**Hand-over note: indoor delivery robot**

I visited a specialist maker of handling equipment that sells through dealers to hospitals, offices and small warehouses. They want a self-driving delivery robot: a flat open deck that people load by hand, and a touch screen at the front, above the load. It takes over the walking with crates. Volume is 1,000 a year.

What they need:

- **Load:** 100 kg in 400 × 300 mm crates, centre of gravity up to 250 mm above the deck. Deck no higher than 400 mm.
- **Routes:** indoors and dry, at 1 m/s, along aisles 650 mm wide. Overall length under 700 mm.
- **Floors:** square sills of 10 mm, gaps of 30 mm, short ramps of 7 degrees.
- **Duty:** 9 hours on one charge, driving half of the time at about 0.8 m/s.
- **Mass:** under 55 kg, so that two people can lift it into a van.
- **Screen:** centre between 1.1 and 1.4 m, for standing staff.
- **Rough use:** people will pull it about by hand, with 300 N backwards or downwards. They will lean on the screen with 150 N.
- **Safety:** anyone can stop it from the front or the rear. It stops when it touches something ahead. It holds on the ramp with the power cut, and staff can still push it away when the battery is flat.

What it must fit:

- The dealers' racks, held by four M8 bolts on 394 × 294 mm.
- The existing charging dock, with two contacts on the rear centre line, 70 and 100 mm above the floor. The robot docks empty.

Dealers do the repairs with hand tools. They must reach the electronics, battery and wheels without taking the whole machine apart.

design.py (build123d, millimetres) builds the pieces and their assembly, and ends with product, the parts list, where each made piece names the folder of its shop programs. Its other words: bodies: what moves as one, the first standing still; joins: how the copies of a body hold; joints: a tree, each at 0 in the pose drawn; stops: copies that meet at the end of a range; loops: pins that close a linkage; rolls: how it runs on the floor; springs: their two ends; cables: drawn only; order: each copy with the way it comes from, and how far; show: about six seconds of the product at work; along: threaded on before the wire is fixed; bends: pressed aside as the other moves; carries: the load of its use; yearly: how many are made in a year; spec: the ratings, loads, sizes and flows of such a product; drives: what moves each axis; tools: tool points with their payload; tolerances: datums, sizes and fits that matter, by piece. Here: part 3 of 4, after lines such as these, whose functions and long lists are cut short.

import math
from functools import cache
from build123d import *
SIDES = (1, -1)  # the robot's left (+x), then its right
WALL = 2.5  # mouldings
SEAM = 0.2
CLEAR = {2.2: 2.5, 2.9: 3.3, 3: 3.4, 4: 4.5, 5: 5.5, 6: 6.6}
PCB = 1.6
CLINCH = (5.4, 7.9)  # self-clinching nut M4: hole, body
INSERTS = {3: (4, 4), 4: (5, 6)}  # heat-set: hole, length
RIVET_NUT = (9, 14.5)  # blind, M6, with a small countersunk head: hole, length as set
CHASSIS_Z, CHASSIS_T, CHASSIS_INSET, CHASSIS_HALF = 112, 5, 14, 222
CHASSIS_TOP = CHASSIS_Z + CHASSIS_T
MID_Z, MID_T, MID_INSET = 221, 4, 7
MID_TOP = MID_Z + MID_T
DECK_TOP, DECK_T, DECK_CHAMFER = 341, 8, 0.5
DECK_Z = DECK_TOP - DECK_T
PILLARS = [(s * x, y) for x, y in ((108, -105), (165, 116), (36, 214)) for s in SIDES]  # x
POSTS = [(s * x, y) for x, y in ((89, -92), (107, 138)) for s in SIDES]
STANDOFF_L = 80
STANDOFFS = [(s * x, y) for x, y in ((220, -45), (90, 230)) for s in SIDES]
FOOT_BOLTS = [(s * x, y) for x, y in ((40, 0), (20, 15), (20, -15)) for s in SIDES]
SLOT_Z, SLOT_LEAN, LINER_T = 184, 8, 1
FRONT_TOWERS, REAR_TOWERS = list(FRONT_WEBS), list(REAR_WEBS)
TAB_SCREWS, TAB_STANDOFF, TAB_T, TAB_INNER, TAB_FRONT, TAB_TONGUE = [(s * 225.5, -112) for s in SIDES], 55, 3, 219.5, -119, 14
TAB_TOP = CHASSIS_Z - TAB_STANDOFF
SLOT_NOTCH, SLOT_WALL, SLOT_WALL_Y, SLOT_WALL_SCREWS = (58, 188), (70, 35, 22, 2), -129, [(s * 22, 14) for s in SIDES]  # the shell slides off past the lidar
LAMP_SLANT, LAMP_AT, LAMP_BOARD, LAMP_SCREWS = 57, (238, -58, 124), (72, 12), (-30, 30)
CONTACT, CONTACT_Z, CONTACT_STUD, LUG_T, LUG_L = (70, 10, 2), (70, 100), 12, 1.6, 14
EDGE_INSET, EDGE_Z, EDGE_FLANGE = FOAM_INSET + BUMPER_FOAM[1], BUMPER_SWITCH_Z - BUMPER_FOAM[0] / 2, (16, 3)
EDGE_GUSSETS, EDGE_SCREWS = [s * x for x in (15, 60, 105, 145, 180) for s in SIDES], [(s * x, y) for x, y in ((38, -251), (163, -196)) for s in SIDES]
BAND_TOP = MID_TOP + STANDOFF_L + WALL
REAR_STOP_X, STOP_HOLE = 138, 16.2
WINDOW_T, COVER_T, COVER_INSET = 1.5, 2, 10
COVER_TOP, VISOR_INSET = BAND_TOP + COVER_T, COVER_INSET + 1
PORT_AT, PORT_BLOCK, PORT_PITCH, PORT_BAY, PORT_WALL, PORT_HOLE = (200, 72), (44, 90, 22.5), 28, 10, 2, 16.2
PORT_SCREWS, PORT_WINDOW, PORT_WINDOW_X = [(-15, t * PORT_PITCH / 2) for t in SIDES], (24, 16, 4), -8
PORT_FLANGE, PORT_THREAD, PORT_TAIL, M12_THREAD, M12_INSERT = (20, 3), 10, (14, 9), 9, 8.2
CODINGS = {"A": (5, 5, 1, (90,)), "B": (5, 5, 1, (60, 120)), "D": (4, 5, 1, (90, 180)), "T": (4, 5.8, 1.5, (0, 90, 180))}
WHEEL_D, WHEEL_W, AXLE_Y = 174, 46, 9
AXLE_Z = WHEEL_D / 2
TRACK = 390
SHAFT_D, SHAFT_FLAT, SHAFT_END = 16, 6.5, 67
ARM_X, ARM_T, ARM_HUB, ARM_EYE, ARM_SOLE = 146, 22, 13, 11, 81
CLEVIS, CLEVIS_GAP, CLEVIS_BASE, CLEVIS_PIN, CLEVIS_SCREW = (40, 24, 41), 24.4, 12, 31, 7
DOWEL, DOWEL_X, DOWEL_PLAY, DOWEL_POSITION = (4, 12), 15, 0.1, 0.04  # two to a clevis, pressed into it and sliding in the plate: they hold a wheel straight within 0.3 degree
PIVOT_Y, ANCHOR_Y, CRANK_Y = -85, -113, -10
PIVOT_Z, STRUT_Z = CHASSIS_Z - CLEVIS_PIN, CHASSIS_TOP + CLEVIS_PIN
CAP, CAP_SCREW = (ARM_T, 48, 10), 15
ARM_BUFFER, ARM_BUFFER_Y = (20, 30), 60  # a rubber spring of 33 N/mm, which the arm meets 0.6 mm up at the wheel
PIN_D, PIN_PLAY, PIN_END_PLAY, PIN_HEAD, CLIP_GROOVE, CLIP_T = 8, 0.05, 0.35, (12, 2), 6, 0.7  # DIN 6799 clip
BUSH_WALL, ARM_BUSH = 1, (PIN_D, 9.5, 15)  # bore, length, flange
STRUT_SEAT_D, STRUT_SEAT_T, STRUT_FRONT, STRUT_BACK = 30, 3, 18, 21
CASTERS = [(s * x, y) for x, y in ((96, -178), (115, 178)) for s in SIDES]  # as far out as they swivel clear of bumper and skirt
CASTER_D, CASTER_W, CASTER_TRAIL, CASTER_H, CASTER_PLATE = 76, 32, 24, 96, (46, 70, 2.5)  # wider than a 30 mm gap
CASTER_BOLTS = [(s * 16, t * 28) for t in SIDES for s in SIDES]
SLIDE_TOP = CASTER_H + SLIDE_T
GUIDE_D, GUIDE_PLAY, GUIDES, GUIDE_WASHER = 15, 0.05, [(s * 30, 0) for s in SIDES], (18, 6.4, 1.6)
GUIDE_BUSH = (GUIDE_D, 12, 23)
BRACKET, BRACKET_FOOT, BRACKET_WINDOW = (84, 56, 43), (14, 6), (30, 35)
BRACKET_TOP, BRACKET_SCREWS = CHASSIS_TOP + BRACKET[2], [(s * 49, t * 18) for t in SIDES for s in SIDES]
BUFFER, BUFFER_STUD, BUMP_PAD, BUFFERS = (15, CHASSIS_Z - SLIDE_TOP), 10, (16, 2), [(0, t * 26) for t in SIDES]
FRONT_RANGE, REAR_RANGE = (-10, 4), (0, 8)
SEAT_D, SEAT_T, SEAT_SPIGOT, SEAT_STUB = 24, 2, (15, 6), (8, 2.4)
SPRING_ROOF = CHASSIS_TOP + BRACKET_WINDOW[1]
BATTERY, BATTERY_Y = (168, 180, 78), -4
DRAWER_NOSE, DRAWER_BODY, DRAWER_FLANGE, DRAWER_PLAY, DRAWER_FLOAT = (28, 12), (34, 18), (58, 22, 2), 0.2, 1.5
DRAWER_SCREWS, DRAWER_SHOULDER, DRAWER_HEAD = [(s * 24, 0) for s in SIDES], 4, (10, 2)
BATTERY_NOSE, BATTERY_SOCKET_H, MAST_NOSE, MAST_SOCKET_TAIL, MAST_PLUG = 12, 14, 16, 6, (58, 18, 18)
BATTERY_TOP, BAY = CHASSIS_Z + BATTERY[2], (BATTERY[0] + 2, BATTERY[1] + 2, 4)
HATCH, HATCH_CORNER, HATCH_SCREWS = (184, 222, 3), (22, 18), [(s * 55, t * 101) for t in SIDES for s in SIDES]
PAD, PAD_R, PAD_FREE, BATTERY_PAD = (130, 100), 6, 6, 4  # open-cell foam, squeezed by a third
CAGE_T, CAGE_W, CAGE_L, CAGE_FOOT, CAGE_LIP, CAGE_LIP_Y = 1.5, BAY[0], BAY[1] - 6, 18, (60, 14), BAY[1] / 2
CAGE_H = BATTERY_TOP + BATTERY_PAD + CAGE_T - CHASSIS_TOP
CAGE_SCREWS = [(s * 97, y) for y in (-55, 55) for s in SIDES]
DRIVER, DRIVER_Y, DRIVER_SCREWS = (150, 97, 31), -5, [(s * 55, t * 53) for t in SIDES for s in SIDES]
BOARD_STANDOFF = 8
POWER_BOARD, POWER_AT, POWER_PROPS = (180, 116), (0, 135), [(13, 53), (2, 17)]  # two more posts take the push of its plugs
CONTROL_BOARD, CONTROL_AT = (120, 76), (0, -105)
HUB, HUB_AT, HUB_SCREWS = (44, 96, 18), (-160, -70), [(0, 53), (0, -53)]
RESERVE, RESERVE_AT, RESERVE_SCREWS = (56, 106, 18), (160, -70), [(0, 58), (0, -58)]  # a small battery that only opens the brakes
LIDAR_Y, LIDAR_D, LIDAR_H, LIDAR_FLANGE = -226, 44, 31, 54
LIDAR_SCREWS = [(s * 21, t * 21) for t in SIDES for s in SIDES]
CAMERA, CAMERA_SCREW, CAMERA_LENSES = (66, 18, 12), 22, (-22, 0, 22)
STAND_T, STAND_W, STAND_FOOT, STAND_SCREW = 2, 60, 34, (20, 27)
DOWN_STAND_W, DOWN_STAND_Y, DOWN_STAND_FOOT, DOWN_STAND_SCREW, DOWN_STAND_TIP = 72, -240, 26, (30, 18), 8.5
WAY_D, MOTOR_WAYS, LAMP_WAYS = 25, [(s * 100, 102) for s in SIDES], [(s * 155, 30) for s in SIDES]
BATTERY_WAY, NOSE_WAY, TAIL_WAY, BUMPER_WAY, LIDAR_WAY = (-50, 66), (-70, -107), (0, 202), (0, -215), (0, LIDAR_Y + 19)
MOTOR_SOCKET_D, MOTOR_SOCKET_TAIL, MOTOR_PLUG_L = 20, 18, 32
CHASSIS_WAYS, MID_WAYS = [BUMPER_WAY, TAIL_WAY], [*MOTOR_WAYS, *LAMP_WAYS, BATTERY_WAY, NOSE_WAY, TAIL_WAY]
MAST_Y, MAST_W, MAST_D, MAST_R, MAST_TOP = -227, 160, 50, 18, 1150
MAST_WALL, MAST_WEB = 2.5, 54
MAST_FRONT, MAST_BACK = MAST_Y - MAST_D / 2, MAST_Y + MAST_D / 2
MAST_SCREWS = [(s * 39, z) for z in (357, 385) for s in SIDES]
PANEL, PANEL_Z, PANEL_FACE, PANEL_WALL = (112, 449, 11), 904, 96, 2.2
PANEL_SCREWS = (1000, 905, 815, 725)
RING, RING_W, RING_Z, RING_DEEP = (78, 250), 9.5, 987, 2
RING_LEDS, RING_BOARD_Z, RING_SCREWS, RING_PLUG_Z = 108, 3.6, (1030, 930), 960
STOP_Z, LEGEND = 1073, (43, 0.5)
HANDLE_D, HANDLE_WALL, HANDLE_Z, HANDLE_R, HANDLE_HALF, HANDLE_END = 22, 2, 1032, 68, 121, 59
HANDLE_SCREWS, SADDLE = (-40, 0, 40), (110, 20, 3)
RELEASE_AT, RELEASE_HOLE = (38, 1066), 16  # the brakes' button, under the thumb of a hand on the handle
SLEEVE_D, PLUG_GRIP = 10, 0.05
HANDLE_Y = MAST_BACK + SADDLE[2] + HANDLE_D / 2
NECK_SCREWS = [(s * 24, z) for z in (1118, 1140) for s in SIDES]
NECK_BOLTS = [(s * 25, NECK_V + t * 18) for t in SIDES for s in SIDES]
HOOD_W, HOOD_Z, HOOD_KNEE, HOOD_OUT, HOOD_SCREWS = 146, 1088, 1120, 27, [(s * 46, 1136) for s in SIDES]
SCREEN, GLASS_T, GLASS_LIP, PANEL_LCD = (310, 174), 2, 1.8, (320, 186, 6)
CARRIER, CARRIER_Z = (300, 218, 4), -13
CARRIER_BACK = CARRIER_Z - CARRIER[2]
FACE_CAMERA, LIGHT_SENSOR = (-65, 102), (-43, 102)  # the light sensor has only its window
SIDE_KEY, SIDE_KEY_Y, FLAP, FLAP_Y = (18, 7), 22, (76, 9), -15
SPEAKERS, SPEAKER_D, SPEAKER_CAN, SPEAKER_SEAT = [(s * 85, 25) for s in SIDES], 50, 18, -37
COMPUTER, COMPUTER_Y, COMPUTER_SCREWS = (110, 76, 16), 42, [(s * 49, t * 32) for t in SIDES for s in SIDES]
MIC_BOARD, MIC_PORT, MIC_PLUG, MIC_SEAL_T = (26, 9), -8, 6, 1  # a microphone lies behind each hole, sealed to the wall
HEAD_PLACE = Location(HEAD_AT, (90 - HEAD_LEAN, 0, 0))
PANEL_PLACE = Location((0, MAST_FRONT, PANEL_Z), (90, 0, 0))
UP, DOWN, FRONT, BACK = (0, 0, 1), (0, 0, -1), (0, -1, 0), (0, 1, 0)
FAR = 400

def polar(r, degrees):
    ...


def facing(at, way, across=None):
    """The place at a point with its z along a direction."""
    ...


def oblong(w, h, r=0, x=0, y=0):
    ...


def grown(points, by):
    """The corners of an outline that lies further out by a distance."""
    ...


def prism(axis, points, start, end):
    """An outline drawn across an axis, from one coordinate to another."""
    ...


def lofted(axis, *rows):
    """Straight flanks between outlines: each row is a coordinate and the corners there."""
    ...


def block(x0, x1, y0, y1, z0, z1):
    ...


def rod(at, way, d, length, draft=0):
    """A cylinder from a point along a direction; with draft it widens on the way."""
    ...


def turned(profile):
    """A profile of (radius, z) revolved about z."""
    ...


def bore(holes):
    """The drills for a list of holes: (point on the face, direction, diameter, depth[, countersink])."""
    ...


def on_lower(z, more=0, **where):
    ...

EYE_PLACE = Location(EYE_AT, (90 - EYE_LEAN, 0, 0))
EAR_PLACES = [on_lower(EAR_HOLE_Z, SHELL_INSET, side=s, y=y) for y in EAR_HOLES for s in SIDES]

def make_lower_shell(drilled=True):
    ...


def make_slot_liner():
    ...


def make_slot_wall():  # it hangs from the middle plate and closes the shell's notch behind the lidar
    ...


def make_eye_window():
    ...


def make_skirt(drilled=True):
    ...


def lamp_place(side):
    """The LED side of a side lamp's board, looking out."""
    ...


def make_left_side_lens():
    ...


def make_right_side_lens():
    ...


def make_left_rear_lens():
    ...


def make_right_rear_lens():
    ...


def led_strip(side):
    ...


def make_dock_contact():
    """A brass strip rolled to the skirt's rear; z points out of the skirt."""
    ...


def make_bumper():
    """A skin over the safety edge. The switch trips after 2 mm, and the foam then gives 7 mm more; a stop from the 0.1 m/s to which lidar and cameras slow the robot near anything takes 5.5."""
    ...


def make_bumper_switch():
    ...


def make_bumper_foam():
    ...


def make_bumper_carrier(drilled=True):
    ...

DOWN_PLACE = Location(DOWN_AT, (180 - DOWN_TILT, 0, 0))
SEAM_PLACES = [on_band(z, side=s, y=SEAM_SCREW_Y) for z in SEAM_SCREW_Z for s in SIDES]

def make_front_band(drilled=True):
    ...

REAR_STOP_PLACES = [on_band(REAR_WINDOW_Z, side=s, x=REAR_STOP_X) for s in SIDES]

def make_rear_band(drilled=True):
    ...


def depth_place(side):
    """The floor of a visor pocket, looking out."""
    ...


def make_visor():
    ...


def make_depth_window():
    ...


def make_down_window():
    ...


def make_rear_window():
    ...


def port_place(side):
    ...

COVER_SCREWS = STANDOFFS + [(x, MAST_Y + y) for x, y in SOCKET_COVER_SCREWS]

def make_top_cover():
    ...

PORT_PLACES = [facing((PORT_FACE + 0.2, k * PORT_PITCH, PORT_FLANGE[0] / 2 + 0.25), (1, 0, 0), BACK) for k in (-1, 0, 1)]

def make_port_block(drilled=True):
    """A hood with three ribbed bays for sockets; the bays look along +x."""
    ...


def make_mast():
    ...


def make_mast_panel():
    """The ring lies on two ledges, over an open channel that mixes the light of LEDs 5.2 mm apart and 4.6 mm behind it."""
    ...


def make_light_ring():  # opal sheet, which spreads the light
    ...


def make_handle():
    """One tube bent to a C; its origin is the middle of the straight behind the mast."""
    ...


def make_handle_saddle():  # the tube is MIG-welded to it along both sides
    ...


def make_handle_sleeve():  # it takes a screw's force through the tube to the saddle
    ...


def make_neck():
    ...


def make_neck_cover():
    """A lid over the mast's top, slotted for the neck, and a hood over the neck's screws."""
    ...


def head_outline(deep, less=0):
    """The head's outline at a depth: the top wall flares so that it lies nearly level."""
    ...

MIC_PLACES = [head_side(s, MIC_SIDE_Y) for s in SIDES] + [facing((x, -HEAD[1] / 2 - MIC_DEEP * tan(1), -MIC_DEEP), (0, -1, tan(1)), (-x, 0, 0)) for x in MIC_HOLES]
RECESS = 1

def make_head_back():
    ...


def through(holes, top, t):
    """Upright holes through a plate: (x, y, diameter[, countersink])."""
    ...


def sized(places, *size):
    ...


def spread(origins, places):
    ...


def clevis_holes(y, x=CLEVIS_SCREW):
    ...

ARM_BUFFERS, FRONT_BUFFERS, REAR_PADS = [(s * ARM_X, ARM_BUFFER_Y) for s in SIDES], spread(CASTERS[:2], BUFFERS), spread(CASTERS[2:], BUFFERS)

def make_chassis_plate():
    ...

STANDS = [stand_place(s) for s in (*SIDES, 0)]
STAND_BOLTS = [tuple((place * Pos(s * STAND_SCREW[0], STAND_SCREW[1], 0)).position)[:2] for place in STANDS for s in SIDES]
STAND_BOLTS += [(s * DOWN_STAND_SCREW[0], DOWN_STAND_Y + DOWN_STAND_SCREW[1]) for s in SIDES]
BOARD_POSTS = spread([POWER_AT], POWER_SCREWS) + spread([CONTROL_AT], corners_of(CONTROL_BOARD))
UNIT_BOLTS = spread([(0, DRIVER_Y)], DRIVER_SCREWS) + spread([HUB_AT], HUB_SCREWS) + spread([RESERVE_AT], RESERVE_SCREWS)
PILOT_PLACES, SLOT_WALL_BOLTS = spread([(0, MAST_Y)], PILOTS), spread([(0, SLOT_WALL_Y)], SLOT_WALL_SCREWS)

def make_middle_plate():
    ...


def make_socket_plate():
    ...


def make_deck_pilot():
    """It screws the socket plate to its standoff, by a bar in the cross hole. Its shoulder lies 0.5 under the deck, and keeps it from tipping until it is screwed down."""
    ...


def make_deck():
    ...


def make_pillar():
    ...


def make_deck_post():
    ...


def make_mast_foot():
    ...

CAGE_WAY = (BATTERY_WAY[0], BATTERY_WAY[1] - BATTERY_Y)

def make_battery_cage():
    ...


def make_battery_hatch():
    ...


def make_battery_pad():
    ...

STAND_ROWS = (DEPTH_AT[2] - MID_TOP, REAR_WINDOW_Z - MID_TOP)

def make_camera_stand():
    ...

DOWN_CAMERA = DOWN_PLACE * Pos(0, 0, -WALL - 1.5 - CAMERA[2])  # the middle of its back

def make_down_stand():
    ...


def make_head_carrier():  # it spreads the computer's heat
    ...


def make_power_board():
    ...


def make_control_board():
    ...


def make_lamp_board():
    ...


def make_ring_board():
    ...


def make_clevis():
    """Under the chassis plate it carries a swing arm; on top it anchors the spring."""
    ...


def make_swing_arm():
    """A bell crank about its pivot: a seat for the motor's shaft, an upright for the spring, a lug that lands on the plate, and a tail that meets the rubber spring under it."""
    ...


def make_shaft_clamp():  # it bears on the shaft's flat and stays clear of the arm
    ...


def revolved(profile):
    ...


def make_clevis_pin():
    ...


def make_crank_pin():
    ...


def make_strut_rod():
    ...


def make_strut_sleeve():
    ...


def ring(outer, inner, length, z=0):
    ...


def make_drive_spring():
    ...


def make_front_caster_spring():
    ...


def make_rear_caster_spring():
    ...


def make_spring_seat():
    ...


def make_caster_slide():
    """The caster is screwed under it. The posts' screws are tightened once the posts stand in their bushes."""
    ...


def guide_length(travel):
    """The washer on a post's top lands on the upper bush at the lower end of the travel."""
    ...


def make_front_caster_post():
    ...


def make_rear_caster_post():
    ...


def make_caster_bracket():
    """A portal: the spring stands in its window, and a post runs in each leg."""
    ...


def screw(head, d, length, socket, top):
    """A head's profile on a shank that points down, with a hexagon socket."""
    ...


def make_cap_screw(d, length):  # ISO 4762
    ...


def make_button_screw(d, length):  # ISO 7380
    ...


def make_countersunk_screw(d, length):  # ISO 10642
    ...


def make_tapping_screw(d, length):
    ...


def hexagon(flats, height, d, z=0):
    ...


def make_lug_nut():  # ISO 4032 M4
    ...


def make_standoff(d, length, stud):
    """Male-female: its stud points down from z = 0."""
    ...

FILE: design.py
def make_insert(d):
    hole, length = INSERTS[d]
    return ring(hole, d, length, -length)


def make_rivet_nut():
    """As set in the mast's wall, whose outer face is z = 0: its thin shank has folded into a collar behind the wall."""
    r, length = RIVET_NUT[0] / 2, RIVET_NUT[1]
    return revolved([(3.7, 0), (r + 0.6, 0), (r, -0.6), (r, -MAST_WALL), (r + 1.5, -MAST_WALL), (r + 1.5, -MAST_WALL - 1.5), (r - 0.05, -MAST_WALL - 1.5), (r - 0.05, -length), (3, -length), (3, -length / 2), (3.7, -length / 2)])


def make_clinch_stud():  # M4; its ribbed head, which the press sinks flush into the strip, is left out
    return revolved([(0, 0), (2, 0), (2, CONTACT_STUD - 0.4), (1.6, CONTACT_STUD), (0, CONTACT_STUD)])


def make_clinch_nut():
    shank, body = (size / 2 for size in CLINCH)
    return revolved([(2, -0.9), (shank, -0.9), (shank, 0), (body, 0), (body, 2), (2, 2)])


def make_dowel():  # ISO 2338
    r, length = DOWEL[0] / 2, DOWEL[1]
    return revolved([(0, 0), (r - 0.2, 0), (r, 0.6), (r, length - 0.6), (r - 0.2, length), (0, length)])


def make_cable_lug():
    """A ring terminal for 2.5 mm2 and M4; its barrel points along x."""
    with BuildPart() as lug:
        add(prism("z", [(-4, -4, 3.9), (4, -4, 1), (7.5, -1.5), (7.5, 1.5), (4, 4, 1), (-4, 4, 3.9)], 0, LUG_T))
        add(rod((7, 0, 2.1), (1, 0, 0), 4.2, LUG_L - 7))
        add(rod((0, 0, -1), UP, 4.3, 4), mode=Mode.SUBTRACT)
    return lug.part


def make_clip():  # DIN 6799 6
    with BuildPart() as clip:
        add(ring(12, CLIP_GROOVE, CLIP_T))
        add(block(-2.6, 2.6, 0, 7, -1, 2), mode=Mode.SUBTRACT)
    return clip.part

def make_bush(d, length, flange):
    r, t = d / 2 + BUSH_WALL, BUSH_WALL
    return revolved([(d / 2, t), (flange / 2, t), (flange / 2, 0), (r, 0), (r, t + 0.6 - length), (r - 0.4, t - length), (d / 2, t - length)])


def make_bump_pad():
    return revolved([(0, 0), (BUMP_PAD[0] / 2, 0), (BUMP_PAD[0] / 2, -BUMP_PAD[1], 0.5), (0, -BUMP_PAD[1])])


def make_caster_buffer():
    d, length = BUFFER
    return revolved([(0, BUFFER_STUD), (2, BUFFER_STUD), (2, 0), (d / 2, 0), (d / 2, -length, 1), (0, -length)])


def make_arm_buffer():
    d, length = ARM_BUFFER
    return revolved([(3, 0), (d / 2, 0), (d / 2, -length, 1.5), (0, -length), (0, -6), (3, -6)])


def make_grommet(hole, t):
    r = hole / 2
    return revolved([(r - 2.5, -2), (r + 0.2, -2), (r + 1.2, -0.4), (r + 1.2, 0), (r, 0), (r, t), (r + 2, t), (r + 2, t + 2), (r - 2.5, t + 2)])


def make_tube_plug():
    """Three soft ribs grip the tube's bore; they are drawn as squeezed in it."""
    r, stem, crest = HANDLE_D / 2, HANDLE_D / 2 - HANDLE_WALL - 1, HANDLE_D / 2 - HANDLE_WALL + PLUG_GRIP
    ribs = [corner for z in (-2, -5, -8) for corner in ((stem, z), (crest, z), (crest, z - 1), (stem, z - 2))]
    return revolved([(0, 2), (r, 2, 1), (r, 0), (stem, 0), *ribs, (stem, -12), (r - 4, -12), (r - 4, -1), (0, -1)])


# The hub motor: z runs outward along its shaft, and the shaft's flat faces +x.
MOTOR_RIM, MOTOR_MAGNET, MOTOR_TEETH, MOTOR_POLES, MOTOR_STACK = 71, 60, 27, 30, 26
MOTOR_BEARINGS, BEARING = (-30, 10), (17, 23, 29, 35, 10)  # 6003: bore, inner ring, outer ring, outside, width
MOTOR_MAGNET_T, MOTOR_IRON_T = 3, 4  # a steel ring behind the magnets closes their flux
MOTOR_SCREWS, MOTOR_SCREW_L = [polar(67, 60 * k + 15) for k in range(6)], 10
MOTOR_TAPPED = [((x, y, -WHEEL_W / 2), UP, 4, MOTOR_SCREW_L + 1) for x, y in MOTOR_SCREWS]
MOTOR_SHOULDER = ARM_X + ARM_T / 2 - TRACK / 2  # it butts on the arm, and the flat's end on the clamp, which sets the track
BRAKE_D, BRAKE_Z, BRAKE_DISC_T, BRAKE_GAP, MOTOR_RIBS = 82, (-19, 4), 2.8, 0.2, 5.5


def make_motor_stator():
    with BuildPart() as stator:
        with BuildSketch():
            Circle(47)
            with PolarLocations(52, MOTOR_TEETH):
                Rectangle(12, 5)
            with PolarLocations(58.2, MOTOR_TEETH):
                Rectangle(2, 11)
            Circle(42, mode=Mode.SUBTRACT)
        extrude(amount=MOTOR_STACK / 2, both=True)
        with BuildSketch(Plane.XY.offset(BRAKE_Z[1])):
            Circle(14)
            with PolarLocations(28, 12):
                Rectangle(30, 3)
        extrude(amount=MOTOR_RIBS)
        add(turned([(0, 20), (8.5, 20), (8.5, 10), (11, 10), (11, -20), (8.5, -20), (8.5, MOTOR_SHOULDER), (SHAFT_D / 2, MOTOR_SHOULDER), (SHAFT_D / 2, 0.8 - SHAFT_END), (SHAFT_D / 2 - 0.8, -SHAFT_END), (4.5, -SHAFT_END), (4.5, -8), (0, -8)]))
        add(block(SHAFT_FLAT, 10, -9, 9, -SHAFT_END - 1, MOTOR_SHOULDER), mode=Mode.SUBTRACT)
    return stator.part


def make_motor_brake():  # coil, springs and armature in one piece, drawn released
    start = BRAKE_Z[0] + BRAKE_DISC_T + BRAKE_GAP
    return ring(BRAKE_D, 22, BRAKE_Z[1] - start, start)


def make_brake_disc():  # it turns with the motor's cover
    return ring(BRAKE_D, 44, BRAKE_DISC_T, BRAKE_Z[0])


def make_motor_winding():
    with BuildPart() as winding:
        with BuildSketch():
            Circle(48.5)
            with PolarLocations(52.2, MOTOR_TEETH):
                RectangleRounded(9.6, 10, 2)
            Circle(47.1, mode=Mode.SUBTRACT)
            with PolarLocations(52, MOTOR_TEETH):
                Rectangle(12, 5, mode=Mode.SUBTRACT)
        extrude(amount=MOTOR_STACK / 2, both=True)
        add([ring(113, 95, 4, z) for z in (MOTOR_STACK / 2, -MOTOR_STACK / 2 - 4)])
    return winding.part


def make_motor_magnets():
    with BuildPart() as magnets:
        with BuildSketch():
            Circle(MOTOR_MAGNET + MOTOR_MAGNET_T)
            Circle(MOTOR_MAGNET, mode=Mode.SUBTRACT)
            with PolarLocations(MOTOR_MAGNET, MOTOR_POLES):
                Rectangle(4, 1, mode=Mode.SUBTRACT)
        extrude(amount=MOTOR_STACK / 2, both=True)
    return magnets.part


def make_motor_back_iron():  # the drum is cast round it
    bore_d = 2 * (MOTOR_MAGNET + MOTOR_MAGNET_T)
    with BuildPart() as iron:
        add(ring(bore_d + 2 * MOTOR_IRON_T, bore_d, MOTOR_STACK, -MOTOR_STACK / 2))
        add(bore(MOTOR_TAPPED), mode=Mode.SUBTRACT)
    return iron.part


def make_motor_drum():
    w, r, seat = WHEEL_W / 2, MOTOR_MAGNET + MOTOR_MAGNET_T, BEARING[3] / 2
    with BuildPart() as drum:
        add(turned([(0, w), (MOTOR_RIM, w), (MOTOR_RIM, 4 - w), (r, 4 - w), (r, w - 3), (seat + 4, w - 3), (seat + 4, 10), (seat, 10), (seat, 20), (14, 20), (14, 21), (0, 21)]))
        add([make_motor_back_iron(), *bore(MOTOR_TAPPED)], mode=Mode.SUBTRACT)
    return drum.part


def make_motor_cover():
    w, seat = WHEEL_W / 2, BEARING[3] / 2
    with BuildPart() as cover:
        add(turned([(MOTOR_RIM, 4 - w), (MOTOR_RIM, -w), (28, -w), (20, -32), (14, -32), (14, -30), (seat, -30), (seat, 4 - w)]))
        add(bore([((x, y, -w), UP, CLEAR[4], 5, 8.96) for x, y in MOTOR_SCREWS]), mode=Mode.SUBTRACT)
    return cover.part


def make_drive_tyre():
    return revolved([(MOTOR_RIM, -WHEEL_W / 2), (WHEEL_D / 2, -WHEEL_W / 2, 12), (WHEEL_D / 2, WHEEL_W / 2, 12), (MOTOR_RIM, WHEEL_W / 2)])


def make_bearing_inner():
    return ring(BEARING[1], BEARING[0], BEARING[4])


def make_bearing_outer():
    return ring(BEARING[3], BEARING[1] + 0.1, BEARING[4])


CASTER_CROWN = CASTER_H - 10


def make_caster_plate():
    length, width, t = CASTER_PLATE
    with BuildPart() as plate:
        with BuildSketch(Plane.XY.offset(CASTER_H - t)):
            RectangleRounded(length, width, 6)
            with Locations(CASTER_BOLTS):
                Circle(CLEAR[5] / 2, mode=Mode.SUBTRACT)
        extrude(amount=t)
        add(turned([(0, CASTER_H - t), (19, CASTER_H - t), (19, CASTER_CROWN), (5, CASTER_CROWN), (5, CASTER_CROWN - 5.1), (9, CASTER_CROWN - 5.1), (9, CASTER_CROWN - 8), (0, CASTER_CROWN - 8)]))
    return plate.part


def make_caster_fork():
    axle, inner = CASTER_D / 2, CASTER_W / 2 + 2
    with BuildPart() as fork:
        add(turned([(5.05, CASTER_CROWN), (24, CASTER_CROWN, 2), (24, CASTER_CROWN - 5), (5.05, CASTER_CROWN - 5)]))
        add([prism("x", [(-16, CASTER_CROWN - 4), (-12, 68, 10), (CASTER_TRAIL - 7, axle - 9, 8), (CASTER_TRAIL + 9, axle - 9, 7), (CASTER_TRAIL + 8, 76, 8), (16, CASTER_CROWN - 4)], s * inner, s * (inner + 2.5)) for s in SIDES])
        add(rod((-inner - 1, CASTER_TRAIL, axle), (1, 0, 0), 8, 2 * inner + 2))
        add([facing((s * (inner + 2), CASTER_TRAIL, axle), (s, 0, 0)) * hexagon(13, 4.5, 4) for s in SIDES])
    return fork.part


def make_caster_wheel():
    r, w = CASTER_D / 2, CASTER_W / 2
    half = [(4.03, w + 1.9), (10, w + 1.9), (11, w - 5), (23, w - 5), (25, w), (r, w, 2)]
    return revolved(half + [(x, -z, *rest) for x, z, *rest in half[::-1]])


def case(size, r=2, holes=(), extras=()):
    """A bought unit's case that stands on z = 0."""
    with BuildPart() as unit:
        with BuildSketch():
            RectangleRounded(*size[:2], r)
        extrude(amount=size[2])
        if extras:
            add(list(extras))
        if holes:
            add(bore(holes), mode=Mode.SUBTRACT)
    return unit.part


def drawer_nose(z0, z1, x=0, y=0):
    corners = oblong(*DRAWER_NOSE, 2, x, y)
    return lofted("z", (z0, corners), (z1 - 3, corners), (z1, grown(corners, -1.5)))


def drawer_pocket(z0, z1):
    return prism("z", grown(oblong(*DRAWER_NOSE, 2), DRAWER_PLAY), z0, z1)


def drawer_flange():
    """A socket's flange, which lies on z = 0; its holes are wider than the screws' shoulders by the float."""
    t = DRAWER_FLANGE[2]
    with BuildPart() as flange:
        add(prism("z", oblong(*DRAWER_FLANGE[:2], 2), 0, t))
        add(bore(through(sized(DRAWER_SCREWS, DRAWER_SHOULDER + 2 * DRAWER_FLOAT), t, t)), mode=Mode.SUBTRACT)
    return flange.part


def make_drawer_screw():
    """M3; its shoulder seats on z = 0, and leaves the flange free under its head."""
    (head, height), r, top = DRAWER_HEAD, DRAWER_SHOULDER / 2, DRAWER_FLANGE[2] + DRAWER_PLAY / 2
    return screw([(1.5, 0), (r, 0), (r, top), (head / 2, top), (head / 2, top + height)], 3, 3, 2, top + height)


def make_battery():
    return case(BATTERY, 6, extras=[drawer_nose(BATTERY[2], BATTERY[2] + BATTERY_NOSE, *CAGE_WAY)])


def make_reserve_battery():
    return case(RESERVE, 3, through(sized(RESERVE_SCREWS, CLEAR[4]), 2, 2), [prism("z", oblong(20, RESERVE[1] + 20, 4), 0, 2)])


def make_battery_socket():
    """Its flange lies on the cage's roof, whose upper face is z = 0."""
    mouth = -CAGE_T - BATTERY_PAD / 2
    with BuildPart() as socket:
        add([drawer_flange(), prism("z", oblong(*DRAWER_BODY, 1), mouth, BATTERY_SOCKET_H)])
        add(drawer_pocket(mouth - 1, BATTERY_NOSE - BATTERY_PAD - CAGE_T + 1), mode=Mode.SUBTRACT)
    return socket.part


def make_mast_socket():
    """Its flange lies on the socket plate, whose upper face is z = 0."""
    t = DRAWER_FLANGE[2]
    with BuildPart() as socket:
        add([drawer_flange(), prism("z", oblong(*DRAWER_BODY, 1), -MAST_SOCKET_TAIL, 0), drawer_nose(t, t + MAST_NOSE)])
    return socket.part


def make_mast_plug():
    """It hangs from the deck's underside, which is z = 0, and meets the socket as the deck goes down on its posts."""
    length, width, height = MAST_PLUG
    t = DRAWER_FLANGE[2]
    with BuildPart() as plug:
        add([prism("z", oblong(length, width, 4), -t, 0), prism("z", oblong(*DRAWER_BODY, 3), -height, -t)])
        add([drawer_pocket(-height - 1, BAND_TOP + t + MAST_NOSE + 1 - DECK_Z), *bore(through(sized(DRAWER_SCREWS, CLEAR[3]), 0, t))], mode=Mode.SUBTRACT)
    return plug.part


def make_motor_socket():
    """Its flange lies under z = 0, and its thread passes up through the plate."""
    r = MOTOR_SOCKET_D / 2
    return revolved([(0, -10), (9, -10), (9, -2.5), (12.5, -2.5), (12.5, 0), (r, 0), (r, 10), (8, 10), (8, MOTOR_SOCKET_TAIL), (0, MOTOR_SOCKET_TAIL)])


def make_motor_plug():
    """An elbow that screws onto the socket; its gland grips the cable, toward -y."""
    z = AXLE_Z - CHASSIS_Z
    with BuildPart() as plug:
        add(turned([(0, -10), (9, -10), (9, -3), (11.5, -3), (11.5, -15), (9, -15), (9, z - 9, 4), (0, z - 9)]))
        add([rod((0, 0, z), FRONT, 14, MOTOR_PLUG_L - 8), facing((0, 8 - MOTOR_PLUG_L, z), FRONT) * hexagon(16, 8, 7)])
    return plug.part


def make_motor_driver():
    length, width, height = DRIVER
    plugs = [block(s * length / 2, s * (length / 2 + 8), y - 13, y + 13, 10, 22) for s in SIDES for y in (-25, 25)]
    fins = [block(x - 1, x + 1, 4 - width / 2, width / 2 - 4, height, height + 8) for x in range(-63, 64, 9)]
    return case(DRIVER, 2, through(sized(DRIVER_SCREWS, CLEAR[4]), 2, 2), [prism("z", oblong(length - 24, width + 19, 3), 0, 2), *plugs, *fins])


def make_usb_hub():
    return case(HUB, 3, through(sized(HUB_SCREWS, CLEAR[4]), 2, 2), [prism("z", oblong(20, HUB[1] + 20, 4), 0, 2)])


def make_lidar():
    """It hangs from z = 0."""
    r = LIDAR_D / 2
    with BuildPart() as lidar:
        add(prism("z", oblong(LIDAR_FLANGE, LIDAR_FLANGE, 5), -4, 0))
        add(turned([(0, 0), (r, 0), (r, -18), (r - 2, -18), (r - 3, -LIDAR_H, 3), (0, -LIDAR_H)]))
        add(bore(through(sized(LIDAR_SCREWS, 3), 0, 4)), mode=Mode.SUBTRACT)
    return lidar.part


def make_camera():
    """Depth and infrared cameras: the back on z = 0, looking along z."""
    return case(CAMERA, 6, [((s * CAMERA_SCREW, 0, 0), UP, 3, 6) for s in SIDES] + [((x, 0, CAMERA[2]), DOWN, 7, 0.5) for x in CAMERA_LENSES])


def make_fisheye(reach):
    """A camera module behind a wall whose outer face is z = 0; its M12 x 0.5 barrel passes the wall."""
    with BuildPart() as camera:
        add(prism("z", oblong(22, 22, 2), -WALL - 8, -WALL))
        add(turned([(0, -WALL), (6, -WALL), (6, reach - 1), (0, reach)]))
    return camera.part


def make_lens_ring():
    return ring(16, 12, 2.5)


def make_face_camera():
    return case((16, 14, 5), 1, extras=[rod((0, 0, 5), UP, 8, WALL + GLASS_T - 0.3)])


def make_cover_glass():
    with BuildPart() as glass:
        add(prism("z", head_outline(0, GLASS_LIP + SEAM), -GLASS_T, 0))
        add([prism("z", oblong(*SCREEN), -3, 1), rod((*FACE_CAMERA, -3), UP, 8.4, 4), rod((*LIGHT_SENSOR, -3), UP, 3.5, 4)], mode=Mode.SUBTRACT)
    return glass.part


def make_display():
    with BuildPart() as display:
        add(prism("z", oblong(*PANEL_LCD[:2], 1), -GLASS_T - PANEL_LCD[2], -GLASS_T))
        add(prism("z", oblong(*SCREEN), -GLASS_T, 0))
    return display.part


def make_computer():
    """On its heat plate, which lies on z = 0."""
    length, width, height = COMPUTER
    return case((length, width, 3), 3, through(sized(COMPUTER_SCREWS, CLEAR[3]), 3, 3), [block(9 - length / 2, length / 2 - 13, 2 - width / 2, width / 2 - 2, 3, height)])


def make_speaker():
    """Its back is a closed can, so it doesn't play into the head."""
    r = SPEAKER_D / 2
    return revolved([(0, -4), (r - 3, -1), (r - 3, 0), (r, 0), (r, -SPEAKER_CAN, 3), (0, -SPEAKER_CAN)])


def make_side_key():
    with BuildPart() as key:
        with BuildSketch():
            SlotOverall(*SIDE_KEY)
        extrude(amount=RECESS + 0.3)
    return key.part


def make_stop_body():
    """A 16 mm stop button: its collar seats on z = 0."""
    return revolved([(0, 0.5), (5.05, 0.5), (5.05, 5), (12, 5, 1), (12, 0), (8, 0), (8, -12), (7.5, -12), (7.5, -32), (0, -32)])


def make_stop_head():
    """Its rim is fluted, for the twist that releases it."""
    with BuildPart() as head:
        add(turned([(0, 27), (14, 26, 3), (14, 17, 1), (9, 13), (9, 9), (5, 9), (5, 4.5), (0, 4.5)]))
        with BuildSketch(Plane.XY.offset(13)):
            with PolarLocations(16.2, 8):
                Circle(3)
        extrude(amount=15, mode=Mode.SUBTRACT)
    return head.part


def make_stop_nut():
    return ring(20, 16, 4)


def make_stop_legend():
    return ring(LEGEND[0], STOP_HOLE, LEGEND[1])


PORT_SEAT = -PORT_WALL - 0.4
PORT_MOUTH, PORT_BACK, INLET_FLOOR = PORT_SEAT + PORT_THREAD, PORT_SEAT - PORT_FLANGE[1] - PORT_TAIL[1], 4


def panel_part(front):
    """A part for a 16 mm hole: its flange lies behind the panel, whose outer face is z = 0. Its front is a profile from the axis outward."""
    r, tail, rear = PORT_FLANGE[0] / 2, PORT_TAIL[0] / 2, PORT_SEAT - PORT_FLANGE[1]
    return turned([*front, (8, PORT_SEAT), (r, PORT_SEAT), (r, rear), (tail, rear), (tail, PORT_BACK), (0, PORT_BACK)])


def pole_places(coding):
    poles, circle, *_ = CODINGS[coding]
    return [polar(circle / 2, 45 + 90 * k) for k in range(4)] + [(0, 0)] * (poles - 4)


def make_socket(coding):
    """M12 female: the M12 x 1 thread is inside, round the insert, and takes a plug's coupling screw."""
    *_, pin, keys = CODINGS[coding]
    floor = PORT_MOUTH - M12_THREAD
    with BuildPart() as socket:
        add(panel_part([(0, floor), (6, floor), (6, PORT_MOUTH), (8, PORT_MOUTH)]))
        with BuildSketch(Plane.XY.offset(floor)):
            Circle(M12_INSERT / 2)
            with Locations(pole_places(coding)):
                Circle(pin / 2 + 0.1, mode=Mode.SUBTRACT)
            with Locations([Location(polar(M12_INSERT / 2, angle), angle) for angle in keys]):
                Rectangle(1.4, 1.2, mode=Mode.SUBTRACT)
        extrude(amount=M12_THREAD - 0.5)
    return socket.part


def make_inlet(coding):
    """M12 male, since the charger's lead is the live one: pins in a bore, and the M12 x 1 thread outside."""
    *_, pin, keys = CODINGS[coding]
    r, mouth = M12_INSERT / 2 + 0.1, INLET_FLOOR + M12_THREAD
    with BuildPart() as inlet:
        add(panel_part([(0, INLET_FLOOR), (r, INLET_FLOOR), (r, mouth), (6, mouth), (6, INLET_FLOOR), (8, INLET_FLOOR)]))
        with BuildSketch(Plane.XY.offset(INLET_FLOOR)):
            with Locations(pole_places(coding)):
                Circle(pin / 2)
            with Locations([Location(polar(r, angle), angle) for angle in keys]):
                Rectangle(1.2, 1)
        extrude(amount=M12_THREAD - 2)
    return inlet.part


def make_main_switch():
    with BuildPart() as switch:
        add(panel_part([(0, PORT_MOUTH + 1.5), (6, PORT_MOUTH + 1.5, 1), (6, PORT_MOUTH), (8, PORT_MOUTH)]))
    return switch.part


def make_port_blank():
    with BuildPart() as blank:
        add(panel_part([(0, INLET_FLOOR), (8, INLET_FLOOR)]))
        split(bisect_by=Plane.XY.offset(PORT_SEAT - PORT_FLANGE[1]))
    return blank.part


def make_socket_nut():
    with BuildPart() as nut:
        add(ring(PORT_FLANGE[0], 16, 3))
        add(block(-FAR, FAR, -1, 1, 2, 4), mode=Mode.SUBTRACT)
    return nut.part


def make_release_button():
    """It snaps into the mast's wall, whose outer face is z = 0, by two latches."""
    r = RELEASE_HOLE / 2 - 0.1
    with BuildPart() as button:
        add(turned([(0, 2.5), (6, 2.5, 0.5), (6, 1.5), (r + 1.1, 1.5, 0.5), (r + 1.1, 0), (r, 0), (r, -18), (0, -18)]))
        add([prism("y", [(s * (r - 1), -MAST_WALL), (s * (r + 0.6), -MAST_WALL), (s * (r - 0.3), -MAST_WALL - 4), (s * (r - 1), -MAST_WALL - 4)], -1.5, 1.5) for s in SIDES])
    return button.part


# ---------------------------------------------------------------- assembly

def at_level(places, z, way=UP):
    return [facing((x, y, z), way, (1, 0, 0)) for x, y, *_ in places]


def on_head(places, z, way=UP):
    return [HEAD_PLACE * place for place in at_level(places, z, way)]


def copies(piece, places):
    return [place * piece for place in places]


def behind(place, depth):
    """The place at a depth behind another, turned over."""
    return place * Pos(0, 0, -depth) * Rot(180, 0, 0)


CLIP_SEAT = PIN_END_PLAY + 0.05


def pin_places(x, y, z, grip, way, clip_from):
    """A pin across the robot with its head toward way, and its clip, which is pushed on from above (1) or below (-1)."""
    pin = facing((x + way * grip / 2, y, z), (way, 0, 0), (0, -way * clip_from, 0))
    return pin, pin * Pos(0, 0, -grip - CLIP_SEAT - CLIP_T)


MOTORS = [facing((s * TRACK / 2, AXLE_Y, AXLE_Z), (s, 0, 0), DOWN) for s in SIDES]
CLEVIS_PINS = [pin_places(s * ARM_X, y, z, CLEVIS[0], -s, way) for y, z, way in ((PIVOT_Y, PIVOT_Z, -1), (ANCHOR_Y, STRUT_Z, 1)) for s in SIDES]
CRANK_PINS = [pin_places(s * ARM_X, CRANK_Y, STRUT_Z, ARM_T, -s, 1) for s in SIDES]
CLAMP_Z = AXLE_Z - SHAFT_FLAT - CAP[2]
CASTER_RANGES = [FRONT_RANGE if y < 0 else REAR_RANGE for _, y in CASTERS]
GUIDE_TOPS = [Pos(x + u, y + v, SLIDE_TOP + guide_length(travel)) for (x, y), travel in zip(CASTERS, CASTER_RANGES) for u, v in GUIDES]
MIC_SEALS = [HEAD_PLACE * behind(place, WALL) * Pos(-MIC_PORT, 0, 0) for place in MIC_PLACES]
CAMERAS = [place * Location((0, 0, z), (90, 0, 0)) for place, z in zip(STANDS, (STAND_ROWS[0], *STAND_ROWS))]
CONTACTS = [on_lower(z, x=0) for z in CONTACT_Z]
LUGS = [behind(place, WALL + 2.03) * Rot(0, 0, 90 + 90 * s) for place, s in zip(CONTACTS, SIDES)]
PORTS = [port_place(s) * place for s in SIDES for place in PORT_PLACES]
MAST_STOP = PANEL_PLACE * Pos(0, STOP_Z - PANEL_Z, PANEL[2])
STOPS = [MAST_STOP * Pos(0, 0, LEGEND[1]), *REAR_STOP_PLACES]
RING_PLACE = PANEL_PLACE * Pos(0, RING_Z - PANEL_Z, RING_BOARD_Z - PCB)
BOARD_Z, CAGE_TOP = MID_TOP + BOARD_STANDOFF, CHASSIS_TOP + CAGE_H
RELEASE_PLACE = facing((RELEASE_AT[0], MAST_BACK, RELEASE_AT[1]), BACK, (1, 0, 0))

if __name__ == "__main__":
    m6_cap, m5_cap, m5_button = make_cap_screw(6, 16), make_cap_screw(5, 8), make_button_screw(5, 12)
    m4_button, m4_short, m3_button = make_button_screw(4, 8), make_button_screw(4, 6), make_button_screw(3, 6)
    tapping, camera, drawer_screw = make_tapping_screw(2.9, 9.5), make_camera(), make_drawer_screw()
    assembly = Compound(children=[
        Pos(0, 0, CHASSIS_Z) * make_chassis_plate(),  # Chassis plate-1
        *copies(make_grommet(WAY_D, CHASSIS_T), at_level(CHASSIS_WAYS, CHASSIS_Z)),  # Chassis grommet
        *copies(make_clevis(), at_level([(s * ARM_X, PIVOT_Y) for s in SIDES], CHASSIS_Z, DOWN) + at_level([(s * ARM_X, ANCHOR_Y) for s in SIDES], CHASSIS_TOP)),  # Clevis
        *copies(m6_cap, at_level(clevis_holes(PIVOT_Y), CHASSIS_TOP) + at_level(clevis_holes(ANCHOR_Y), CHASSIS_Z, DOWN)),  # Clevis screw
        *copies(make_dowel(), at_level(clevis_holes(PIVOT_Y, DOWEL_X), CHASSIS_TOP, DOWN) + at_level(clevis_holes(ANCHOR_Y, DOWEL_X), CHASSIS_Z)),  # Clevis dowel
        *copies(make_arm_buffer(), at_level(ARM_BUFFERS, CHASSIS_Z)),  # Arm buffer
        *copies(make_countersunk_screw(6, 10), at_level(ARM_BUFFERS, CHASSIS_TOP)),  # Buffer screw
        *copies(make_swing_arm(), at_level([(s * ARM_X, PIVOT_Y) for s in SIDES], PIVOT_Z)),  # Swing arm
        *copies(make_bush(*ARM_BUSH), [facing((s * ARM_X + t * ARM_T / 2, PIVOT_Y, PIVOT_Z), (t, 0, 0)) for t in SIDES for s in SIDES]),  # Arm bush
        *copies(make_clevis_pin(), [pin for pin, _ in CLEVIS_PINS]),  # Clevis pin
        *copies(make_crank_pin(), [pin for pin, _ in CRANK_PINS]),  # Crank pin
        *copies(make_clip(), [clip for _, clip in CLEVIS_PINS + CRANK_PINS]),  # Pin clip
        *copies(make_strut_rod(), at_level([(s * ARM_X, ANCHOR_Y) for s in SIDES], STRUT_Z, BACK)),  # Strut rod
        *copies(make_strut_sleeve(), at_level([(s * ARM_X, CRANK_Y) for s in SIDES], STRUT_Z, FRONT)),  # Strut sleeve
        *copies(make_drive_spring(), at_level([(s * ARM_X, ANCHOR_Y + STRUT_FRONT) for s in SIDES], STRUT_Z, BACK)),  # Drive spring
        *copies(make_motor_stator(), MOTORS),  # Motor stator
        *copies(make_motor_winding(), MOTORS),  # Motor winding
        *copies(make_motor_brake(), MOTORS),  # Motor brake
        *copies(make_brake_disc(), MOTORS),  # Brake disc
        *copies(make_motor_magnets(), MOTORS),  # Motor magnets
        *copies(make_motor_back_iron(), MOTORS),  # Motor back iron
        *copies(make_motor_drum(), MOTORS),  # Motor drum
        *copies(make_motor_cover(), MOTORS),  # Motor cover
        *copies(make_drive_tyre(), MOTORS),  # Drive tyre
        *copies(make_bearing_inner(), [motor * Pos(0, 0, z) for z in MOTOR_BEARINGS for motor in MOTORS]),  # Hub bearing inner ring
        *copies(make_bearing_outer(), [motor * Pos(0, 0, z) for z in MOTOR_BEARINGS for motor in MOTORS]),  # Hub bearing outer ring
        *copies(make_countersunk_screw(4, MOTOR_SCREW_L), [behind(motor * Pos(x, y, 0), WHEEL_W / 2) for x, y in MOTOR_SCREWS for motor in MOTORS]),  # Motor cover screw
        *copies(make_shaft_clamp(), at_level([(s * ARM_X, AXLE_Y) for s in SIDES], CLAMP_Z)),  # Shaft clamp
        *copies(make_cap_screw(6, 20), at_level([(s * ARM_X, AXLE_Y + t * CAP_SCREW) for t in SIDES for s in SIDES], CLAMP_Z, DOWN)),  # Clamp screw
        *copies(make_motor_socket(), at_level(MOTOR_WAYS, CHASSIS_Z)),  # Motor socket
        *copies(hexagon(24, 3, MOTOR_SOCKET_D), at_level(MOTOR_WAYS, CHASSIS_TOP)),  # Motor socket nut
        *copies(make_motor_plug(), at_level(MOTOR_WAYS, CHASSIS_Z)),  # Motor plug
        *copies(make_caster_bracket(), at_level(CASTERS, CHASSIS_TOP)),  # Caster bracket
        *copies(make_cap_screw(5, 12), at_level(spread(CASTERS, BRACKET_SCREWS), CHASSIS_TOP + BRACKET_FOOT[1])),  # Bracket screw
        *copies(make_bush(*GUIDE_BUSH), at_level(spread(CASTERS, GUIDES), BRACKET_TOP) + at_level(spread(CASTERS, GUIDES), CHASSIS_TOP, DOWN)),  # Guide bush
        *copies(make_caster_slide(), at_level(CASTERS, CASTER_H)),  # Caster slide
        *copies(make_front_caster_post(), at_level(spread(CASTERS[:2], GUIDES), SLIDE_TOP)),  # Front caster post
        *copies(make_rear_caster_post(), at_level(spread(CASTERS[2:], GUIDES), SLIDE_TOP)),  # Rear caster post
        *copies(m6_cap, at_level(spread(CASTERS, GUIDES), CASTER_H, DOWN)),  # Slide screw
        *copies(ring(*GUIDE_WASHER), GUIDE_TOPS),  # Stop washer
        *copies(make_button_screw(6, 12), [place * Pos(0, 0, GUIDE_WASHER[2]) for place in GUIDE_TOPS]),  # Washer screw
        *copies(make_spring_seat(), at_level(CASTERS, SLIDE_TOP) + at_level(CASTERS, SPRING_ROOF, DOWN)),  # Spring seat
        *copies(make_front_caster_spring(), at_level(CASTERS[:2], SLIDE_TOP + SEAT_T)),  # Front caster spring
        *copies(make_rear_caster_spring(), at_level(CASTERS[2:], SLIDE_TOP + SEAT_T)),  # Rear caster spring
        *copies(make_caster_buffer(), at_level(FRONT_BUFFERS, CHASSIS_Z)),  # Caster buffer
        *copies(make_bump_pad(), at_level(REAR_PADS, CHASSIS_Z)),  # Bump pad
        *copies(make_caster_plate(), at_level(CASTERS, 0)),  # Caster plate
        *copies(make_caster_fork(), at_level(CASTERS, 0)),  # Caster fork
        *copies(make_caster_wheel(), [facing((x, y + CASTER_TRAIL, CASTER_D / 2), (1, 0, 0)) for x, y in CASTERS]),  # Caster wheel
        *copies(m5_cap, at_level(spread(CASTERS, CASTER_BOLTS), CASTER_H - CASTER_PLATE[2], DOWN)),  # Caster screw
        Pos(0, BATTERY_Y, CHASSIS_Z) * make_battery(),  # Battery-1
        Pos(0, BATTERY_Y, CHASSIS_Z - HATCH[2]) * make_battery_hatch(),  # Battery hatch-1
        *copies(m5_cap, at_level(spread([(0, BATTERY_Y)], HATCH_SCREWS), CHASSIS_Z - HATCH[2], DOWN)),  # Hatch screw
        Pos(0, BATTERY_Y, BATTERY_TOP + BATTERY_PAD - PAD_FREE) * make_battery_pad(),  # Battery pad-1
        Pos(0, BATTERY_Y, CHASSIS_TOP) * make_battery_cage(),  # Battery cage-1

        Pos(*BATTERY_WAY, CAGE_TOP) * make_battery_socket(),  # Battery socket-1
        *copies(drawer_screw, at_level(spread([BATTERY_WAY], DRAWER_SCREWS), CAGE_TOP)),  # Battery socket screw
        *copies(m4_short, at_level(spread([(0, BATTERY_Y)], CAGE_SCREWS), CHASSIS_TOP + CAGE_T)),  # Cage screw
        *copies(make_pillar(), at_level(PILLARS, CHASSIS_TOP)),  # Pillar
        *copies(m6_cap, at_level(PILLARS, CHASSIS_Z, DOWN) + at_level(PILLARS, MID_TOP)),  # Pillar screw
        make_skirt(),  # Skirt-1
        make_left_side_lens(),  # Left side lens-1
        make_right_side_lens(),  # Right side lens-1
        *copies(make_lamp_board(), [lamp_place(s) * Pos(0, 0, -PCB) for s in SIDES]),  # Lamp board
        *copies(make_tapping_screw(2.2, 6.5), [behind(lamp_place(s) * Pos(u, 0, 0), PCB) for u in LAMP_SCREWS for s in SIDES]),  # Lamp screw
        make_left_rear_lens(),  # Left rear lens-1
        make_right_rear_lens(),  # Right rear lens-1
        led_strip(1),  # Left LED strip-1
        led_strip(-1),  # Right LED strip-1
        *copies(make_dock_contact(), CONTACTS),  # Dock contact
        *copies(make_clinch_stud(), [behind(place, -CONTACT[2]) for place in CONTACTS]),  # Contact stud
        *copies(hexagon(7, 2, 4), [behind(place, WALL + 0.03) for place in CONTACTS]),  # Contact nut
        *copies(make_cable_lug(), LUGS),  # Contact lug
        *copies(make_lug_nut(), [place * Pos(0, 0, LUG_T) for place in LUGS]),  # Lug nut
        make_lower_shell(),  # Lower shell-1
        *copies(make_insert(4), at_level(REAR_TOWERS + FRONT_TOWERS, CHASSIS_TOP, DOWN)),  # Tower insert
        *copies(make_button_screw(4, 12), at_level(REAR_TOWERS + FRONT_TOWERS, CHASSIS_Z, DOWN)),  # Tower screw
        *copies(make_standoff(5, TAB_STANDOFF, 8), at_level(TAB_SCREWS, CHASSIS_Z, DOWN)),  # Tab standoff
        *copies(make_button_screw(5, 10), at_level(TAB_SCREWS, TAB_TOP - TAB_T, DOWN)),  # Tab screw
        *copies(make_tapping_screw(2.2, 13), EAR_PLACES),  # Ear screw
        make_bumper_carrier(),  # Bumper carrier-1
        *copies(m4_button, at_level(EDGE_SCREWS, CHASSIS_Z - EDGE_FLANGE[1], DOWN)),  # Bumper screw
        make_bumper_foam(),  # Bumper foam-1
        make_bumper_switch(),  # Bumper switch-1
        make_bumper(),  # Bumper-1
        EYE_PLACE * make_fisheye(3),  # Floor camera-1
        EYE_PLACE * make_lens_ring(),  # Floor camera ring-1
        EYE_PLACE * make_eye_window(),  # Floor camera pane-1
        Pos(0, 0, SLOT_Z) * make_slot_liner(),  # Slot liner-1
        Pos(0, 0, MID_Z) * make_middle_plate(),  # Middle plate-1
        *copies(make_grommet(WAY_D, MID_T), at_level(MID_WAYS, MID_Z)),  # Plate grommet
        Location((0, SLOT_WALL_Y, MID_Z), (0, 180, 0)) * make_slot_wall(),  # Slot wall-1
        *copies(m4_short, at_level(SLOT_WALL_BOLTS, MID_Z - SLOT_WALL[3], DOWN)),  # Slot wall screw
        *copies(make_deck_post(), at_level(POSTS, MID_TOP)),  # Deck post
        *copies(m6_cap, at_level(POSTS, MID_Z, DOWN)),  # Post screw
        Pos(0, LIDAR_Y, MID_Z) * make_lidar(),  # Lidar-1
        *copies(make_button_screw(3, 8), at_level(spread([(0, LIDAR_Y)], LIDAR_SCREWS), MID_TOP)),  # Lidar screw
        Pos(0, DRIVER_Y, MID_TOP) * make_motor_driver(),  # Motor driver-1
        Pos(*HUB_AT, MID_TOP) * make_usb_hub(),  # USB hub-1
        Pos(*RESERVE_AT, MID_TOP) * make_reserve_battery(),  # Reserve battery-1
        *copies(m4_short, at_level(UNIT_BOLTS, MID_TOP + 2)),  # Unit screw
        *copies(make_standoff(3, BOARD_STANDOFF, 4), at_level(BOARD_POSTS, MID_TOP)),  # Board standoff
        Pos(*POWER_AT, BOARD_Z) * make_power_board(),  # Power board-1
        Pos(*CONTROL_AT, BOARD_Z) * make_control_board(),  # Control board-1
        *copies(m3_button, at_level(BOARD_POSTS, BOARD_Z + PCB)),  # Board screw
        *copies(make_standoff(4, STANDOFF_L, 5), at_level(STANDOFFS, MID_TOP)),  # Band standoff
        *copies(make_standoff(5, STANDOFF_L, 8), at_level(PILOT_PLACES, MID_TOP + STANDOFF_L, DOWN)),  # Socket standoff
        *copies(make_countersunk_screw(5, 12), at_level(PILOT_PLACES, MID_Z, DOWN)),  # Standoff screw
        make_rear_band(),  # Rear band-1
        make_front_band(),  # Front band-1
        *copies(make_countersunk_screw(3, 8), SEAM_PLACES),  # Seam screw
        *copies(make_insert(3), [place * Pos(0, 0, -WALL - 0.05) for place in SEAM_PLACES]),  # Seam insert
        make_visor(),  # Visor-1
        *copies(make_depth_window(), [depth_place(s) for s in SIDES]),  # Depth window
        DOWN_PLACE * make_down_window(),  # Down window-1
        *copies(make_camera_stand(), STANDS),  # Camera stand
        Pos(0, DOWN_STAND_Y, MID_TOP) * make_down_stand(),  # Down stand-1
        *copies(m4_short, at_level(STAND_BOLTS, MID_TOP + STAND_T)),  # Stand screw
        *copies(camera, [*CAMERAS[:2], DOWN_CAMERA]),  # Depth camera
        CAMERAS[2] * camera,  # Docking camera-1
        CAMERAS[2] * Pos(0, 0, CAMERA[2]) * make_rear_window(),  # Rear window-1
        *copies(m3_button, [behind(place * Pos(s * CAMERA_SCREW, 0, 0), STAND_T) for place in (*CAMERAS, DOWN_CAMERA) for s in SIDES]),  # Camera screw
        Pos(0, MAST_Y, MID_TOP + STANDOFF_L) * make_socket_plate(),  # Socket plate-1
        *copies(make_deck_pilot(), at_level(PILOT_PLACES, BAND_TOP)),  # Deck pilot
        Pos(0, MAST_Y, BAND_TOP) * make_mast_socket(),  # Mast socket-1
        *copies(drawer_screw, at_level(spread([(0, MAST_Y)], DRAWER_SCREWS), BAND_TOP)),  # Mast socket screw
        Pos(0, 0, BAND_TOP) * make_top_cover(),  # Top cover-1
        *copies(make_button_screw(4, 12), at_level(COVER_SCREWS, COVER_TOP)),  # Cover screw
        *copies(make_port_block(), [port_place(s) for s in SIDES]),  # Port block
        *copies(tapping, [behind(port_place(s) * Pos(x, y, 0), COVER_T) for s in SIDES for x, y in PORT_SCREWS]),  # Port screw
        PORTS[0] * make_socket("A"),  # CAN socket-1
        PORTS[1] * make_socket("D"),  # USB socket-1
        PORTS[2] * make_socket("B"),  # Accessory socket-1
        PORTS[3] * make_inlet("T"),  # Charge socket-1
        PORTS[4] * make_port_blank(),  # Port blank-1
        PORTS[5] * make_main_switch(),  # Main switch-1
        *copies(make_socket_nut(), PORTS),  # Socket nut
        Pos(0, 0, DECK_Z) * make_deck(),  # Deck-1
        *copies(make_countersunk_screw(6, 20), at_level(POSTS, DECK_TOP)),  # Deck screw
        Pos(0, MAST_Y, DECK_TOP) * make_mast_foot(),  # Mast foot-1
        *copies(make_cap_screw(6, 20), at_level(spread([(0, MAST_Y)], FOOT_BOLTS), DECK_Z, DOWN)),  # Foot bolt
        Pos(0, MAST_Y, DECK_Z) * make_mast_plug(),  # Mast plug-1
        *copies(make_button_screw(3, 8), at_level(spread([(0, MAST_Y)], DRAWER_SCREWS), DECK_Z - DRAWER_FLANGE[2], DOWN)),  # Mast plug screw
        Pos(0, MAST_Y, DECK_TOP) * make_mast(),  # Mast-1
        *copies(m5_button, [facing((x, y, z), way) for y, way in ((MAST_FRONT, FRONT), (MAST_BACK, BACK)) for x, z in MAST_SCREWS]),  # Mast screw
        PANEL_PLACE * make_mast_panel(),  # Mast panel-1
        *copies(tapping, [facing((0, MAST_FRONT + MAST_WALL, z), BACK) for z in PANEL_SCREWS]),  # Panel screw
        PANEL_PLACE * Pos(0, 0, PANEL[2] - RING_DEEP) * make_light_ring(),  # Light ring-1
        RING_PLACE * make_ring_board(),  # Ring board-1
        *copies(make_tapping_screw(2.2, 6.5), [behind(RING_PLACE * Pos(0, z - RING_Z, 0), 0) for z in RING_SCREWS]),  # Ring screw
        MAST_STOP * make_stop_legend(),  # Stop legend-1
        *copies(make_stop_body(), STOPS),  # Stop body
        *copies(make_stop_head(), STOPS),  # Stop head
        *copies(make_stop_nut(), [behind(MAST_STOP, PANEL_WALL), *(behind(place, WALL + 0.3) for place in REAR_STOP_PLACES)]),  # Stop nut
        Pos(0, HANDLE_Y, HANDLE_Z) * make_handle(),  # Handle-1
        *copies(make_tube_plug(), [facing((s * HANDLE_END, HANDLE_Y - 2 * HANDLE_R, HANDLE_Z), (-s, 0, 0)) for s in SIDES]),  # Handle plug
        facing((0, MAST_BACK, HANDLE_Z), BACK, (1, 0, 0)) * make_handle_saddle(),  # Handle saddle-1
        *copies(make_handle_sleeve(), [facing((x, MAST_BACK + SADDLE[2], HANDLE_Z), BACK) for x in HANDLE_SCREWS]),  # Handle sleeve
        *copies(make_rivet_nut(), [facing((x, MAST_BACK, HANDLE_Z), BACK) for x in HANDLE_SCREWS]),  # Handle nut
        *copies(make_button_screw(6, 40), [facing((x, HANDLE_Y + HANDLE_D / 2, HANDLE_Z), BACK) for x in HANDLE_SCREWS]),  # Handle screw
        RELEASE_PLACE * make_release_button(),  # Release switch-1
        Pos(0, MAST_Y, MAST_TOP) * make_neck(),  # Neck-1
        *copies(m5_button, [facing((x, MAST_BACK, z), BACK) for x, z in NECK_SCREWS] + on_head(NECK_BOLTS, CARRIER_Z)),  # Neck screw
        Pos(0, MAST_BACK, MAST_TOP) * make_neck_cover(),  # Neck cover-1
        *copies(m4_button, [facing((x, MAST_BACK + WALL, z), BACK) for x, z in HOOD_SCREWS]),  # Neck cover screw
        *copies(make_clinch_nut(), [facing((x, MAST_BACK - MAST_WALL, z), FRONT) for x, z in HOOD_SCREWS]),  # Neck cover nut
        HEAD_PLACE * make_head_back(),  # Head back-1
        *copies(make_speaker(), on_head(SPEAKERS, SPEAKER_SEAT, DOWN)),  # Speaker
        HEAD_PLACE * Pos(0, 0, CARRIER_BACK) * make_head_carrier(),  # Head carrier-1
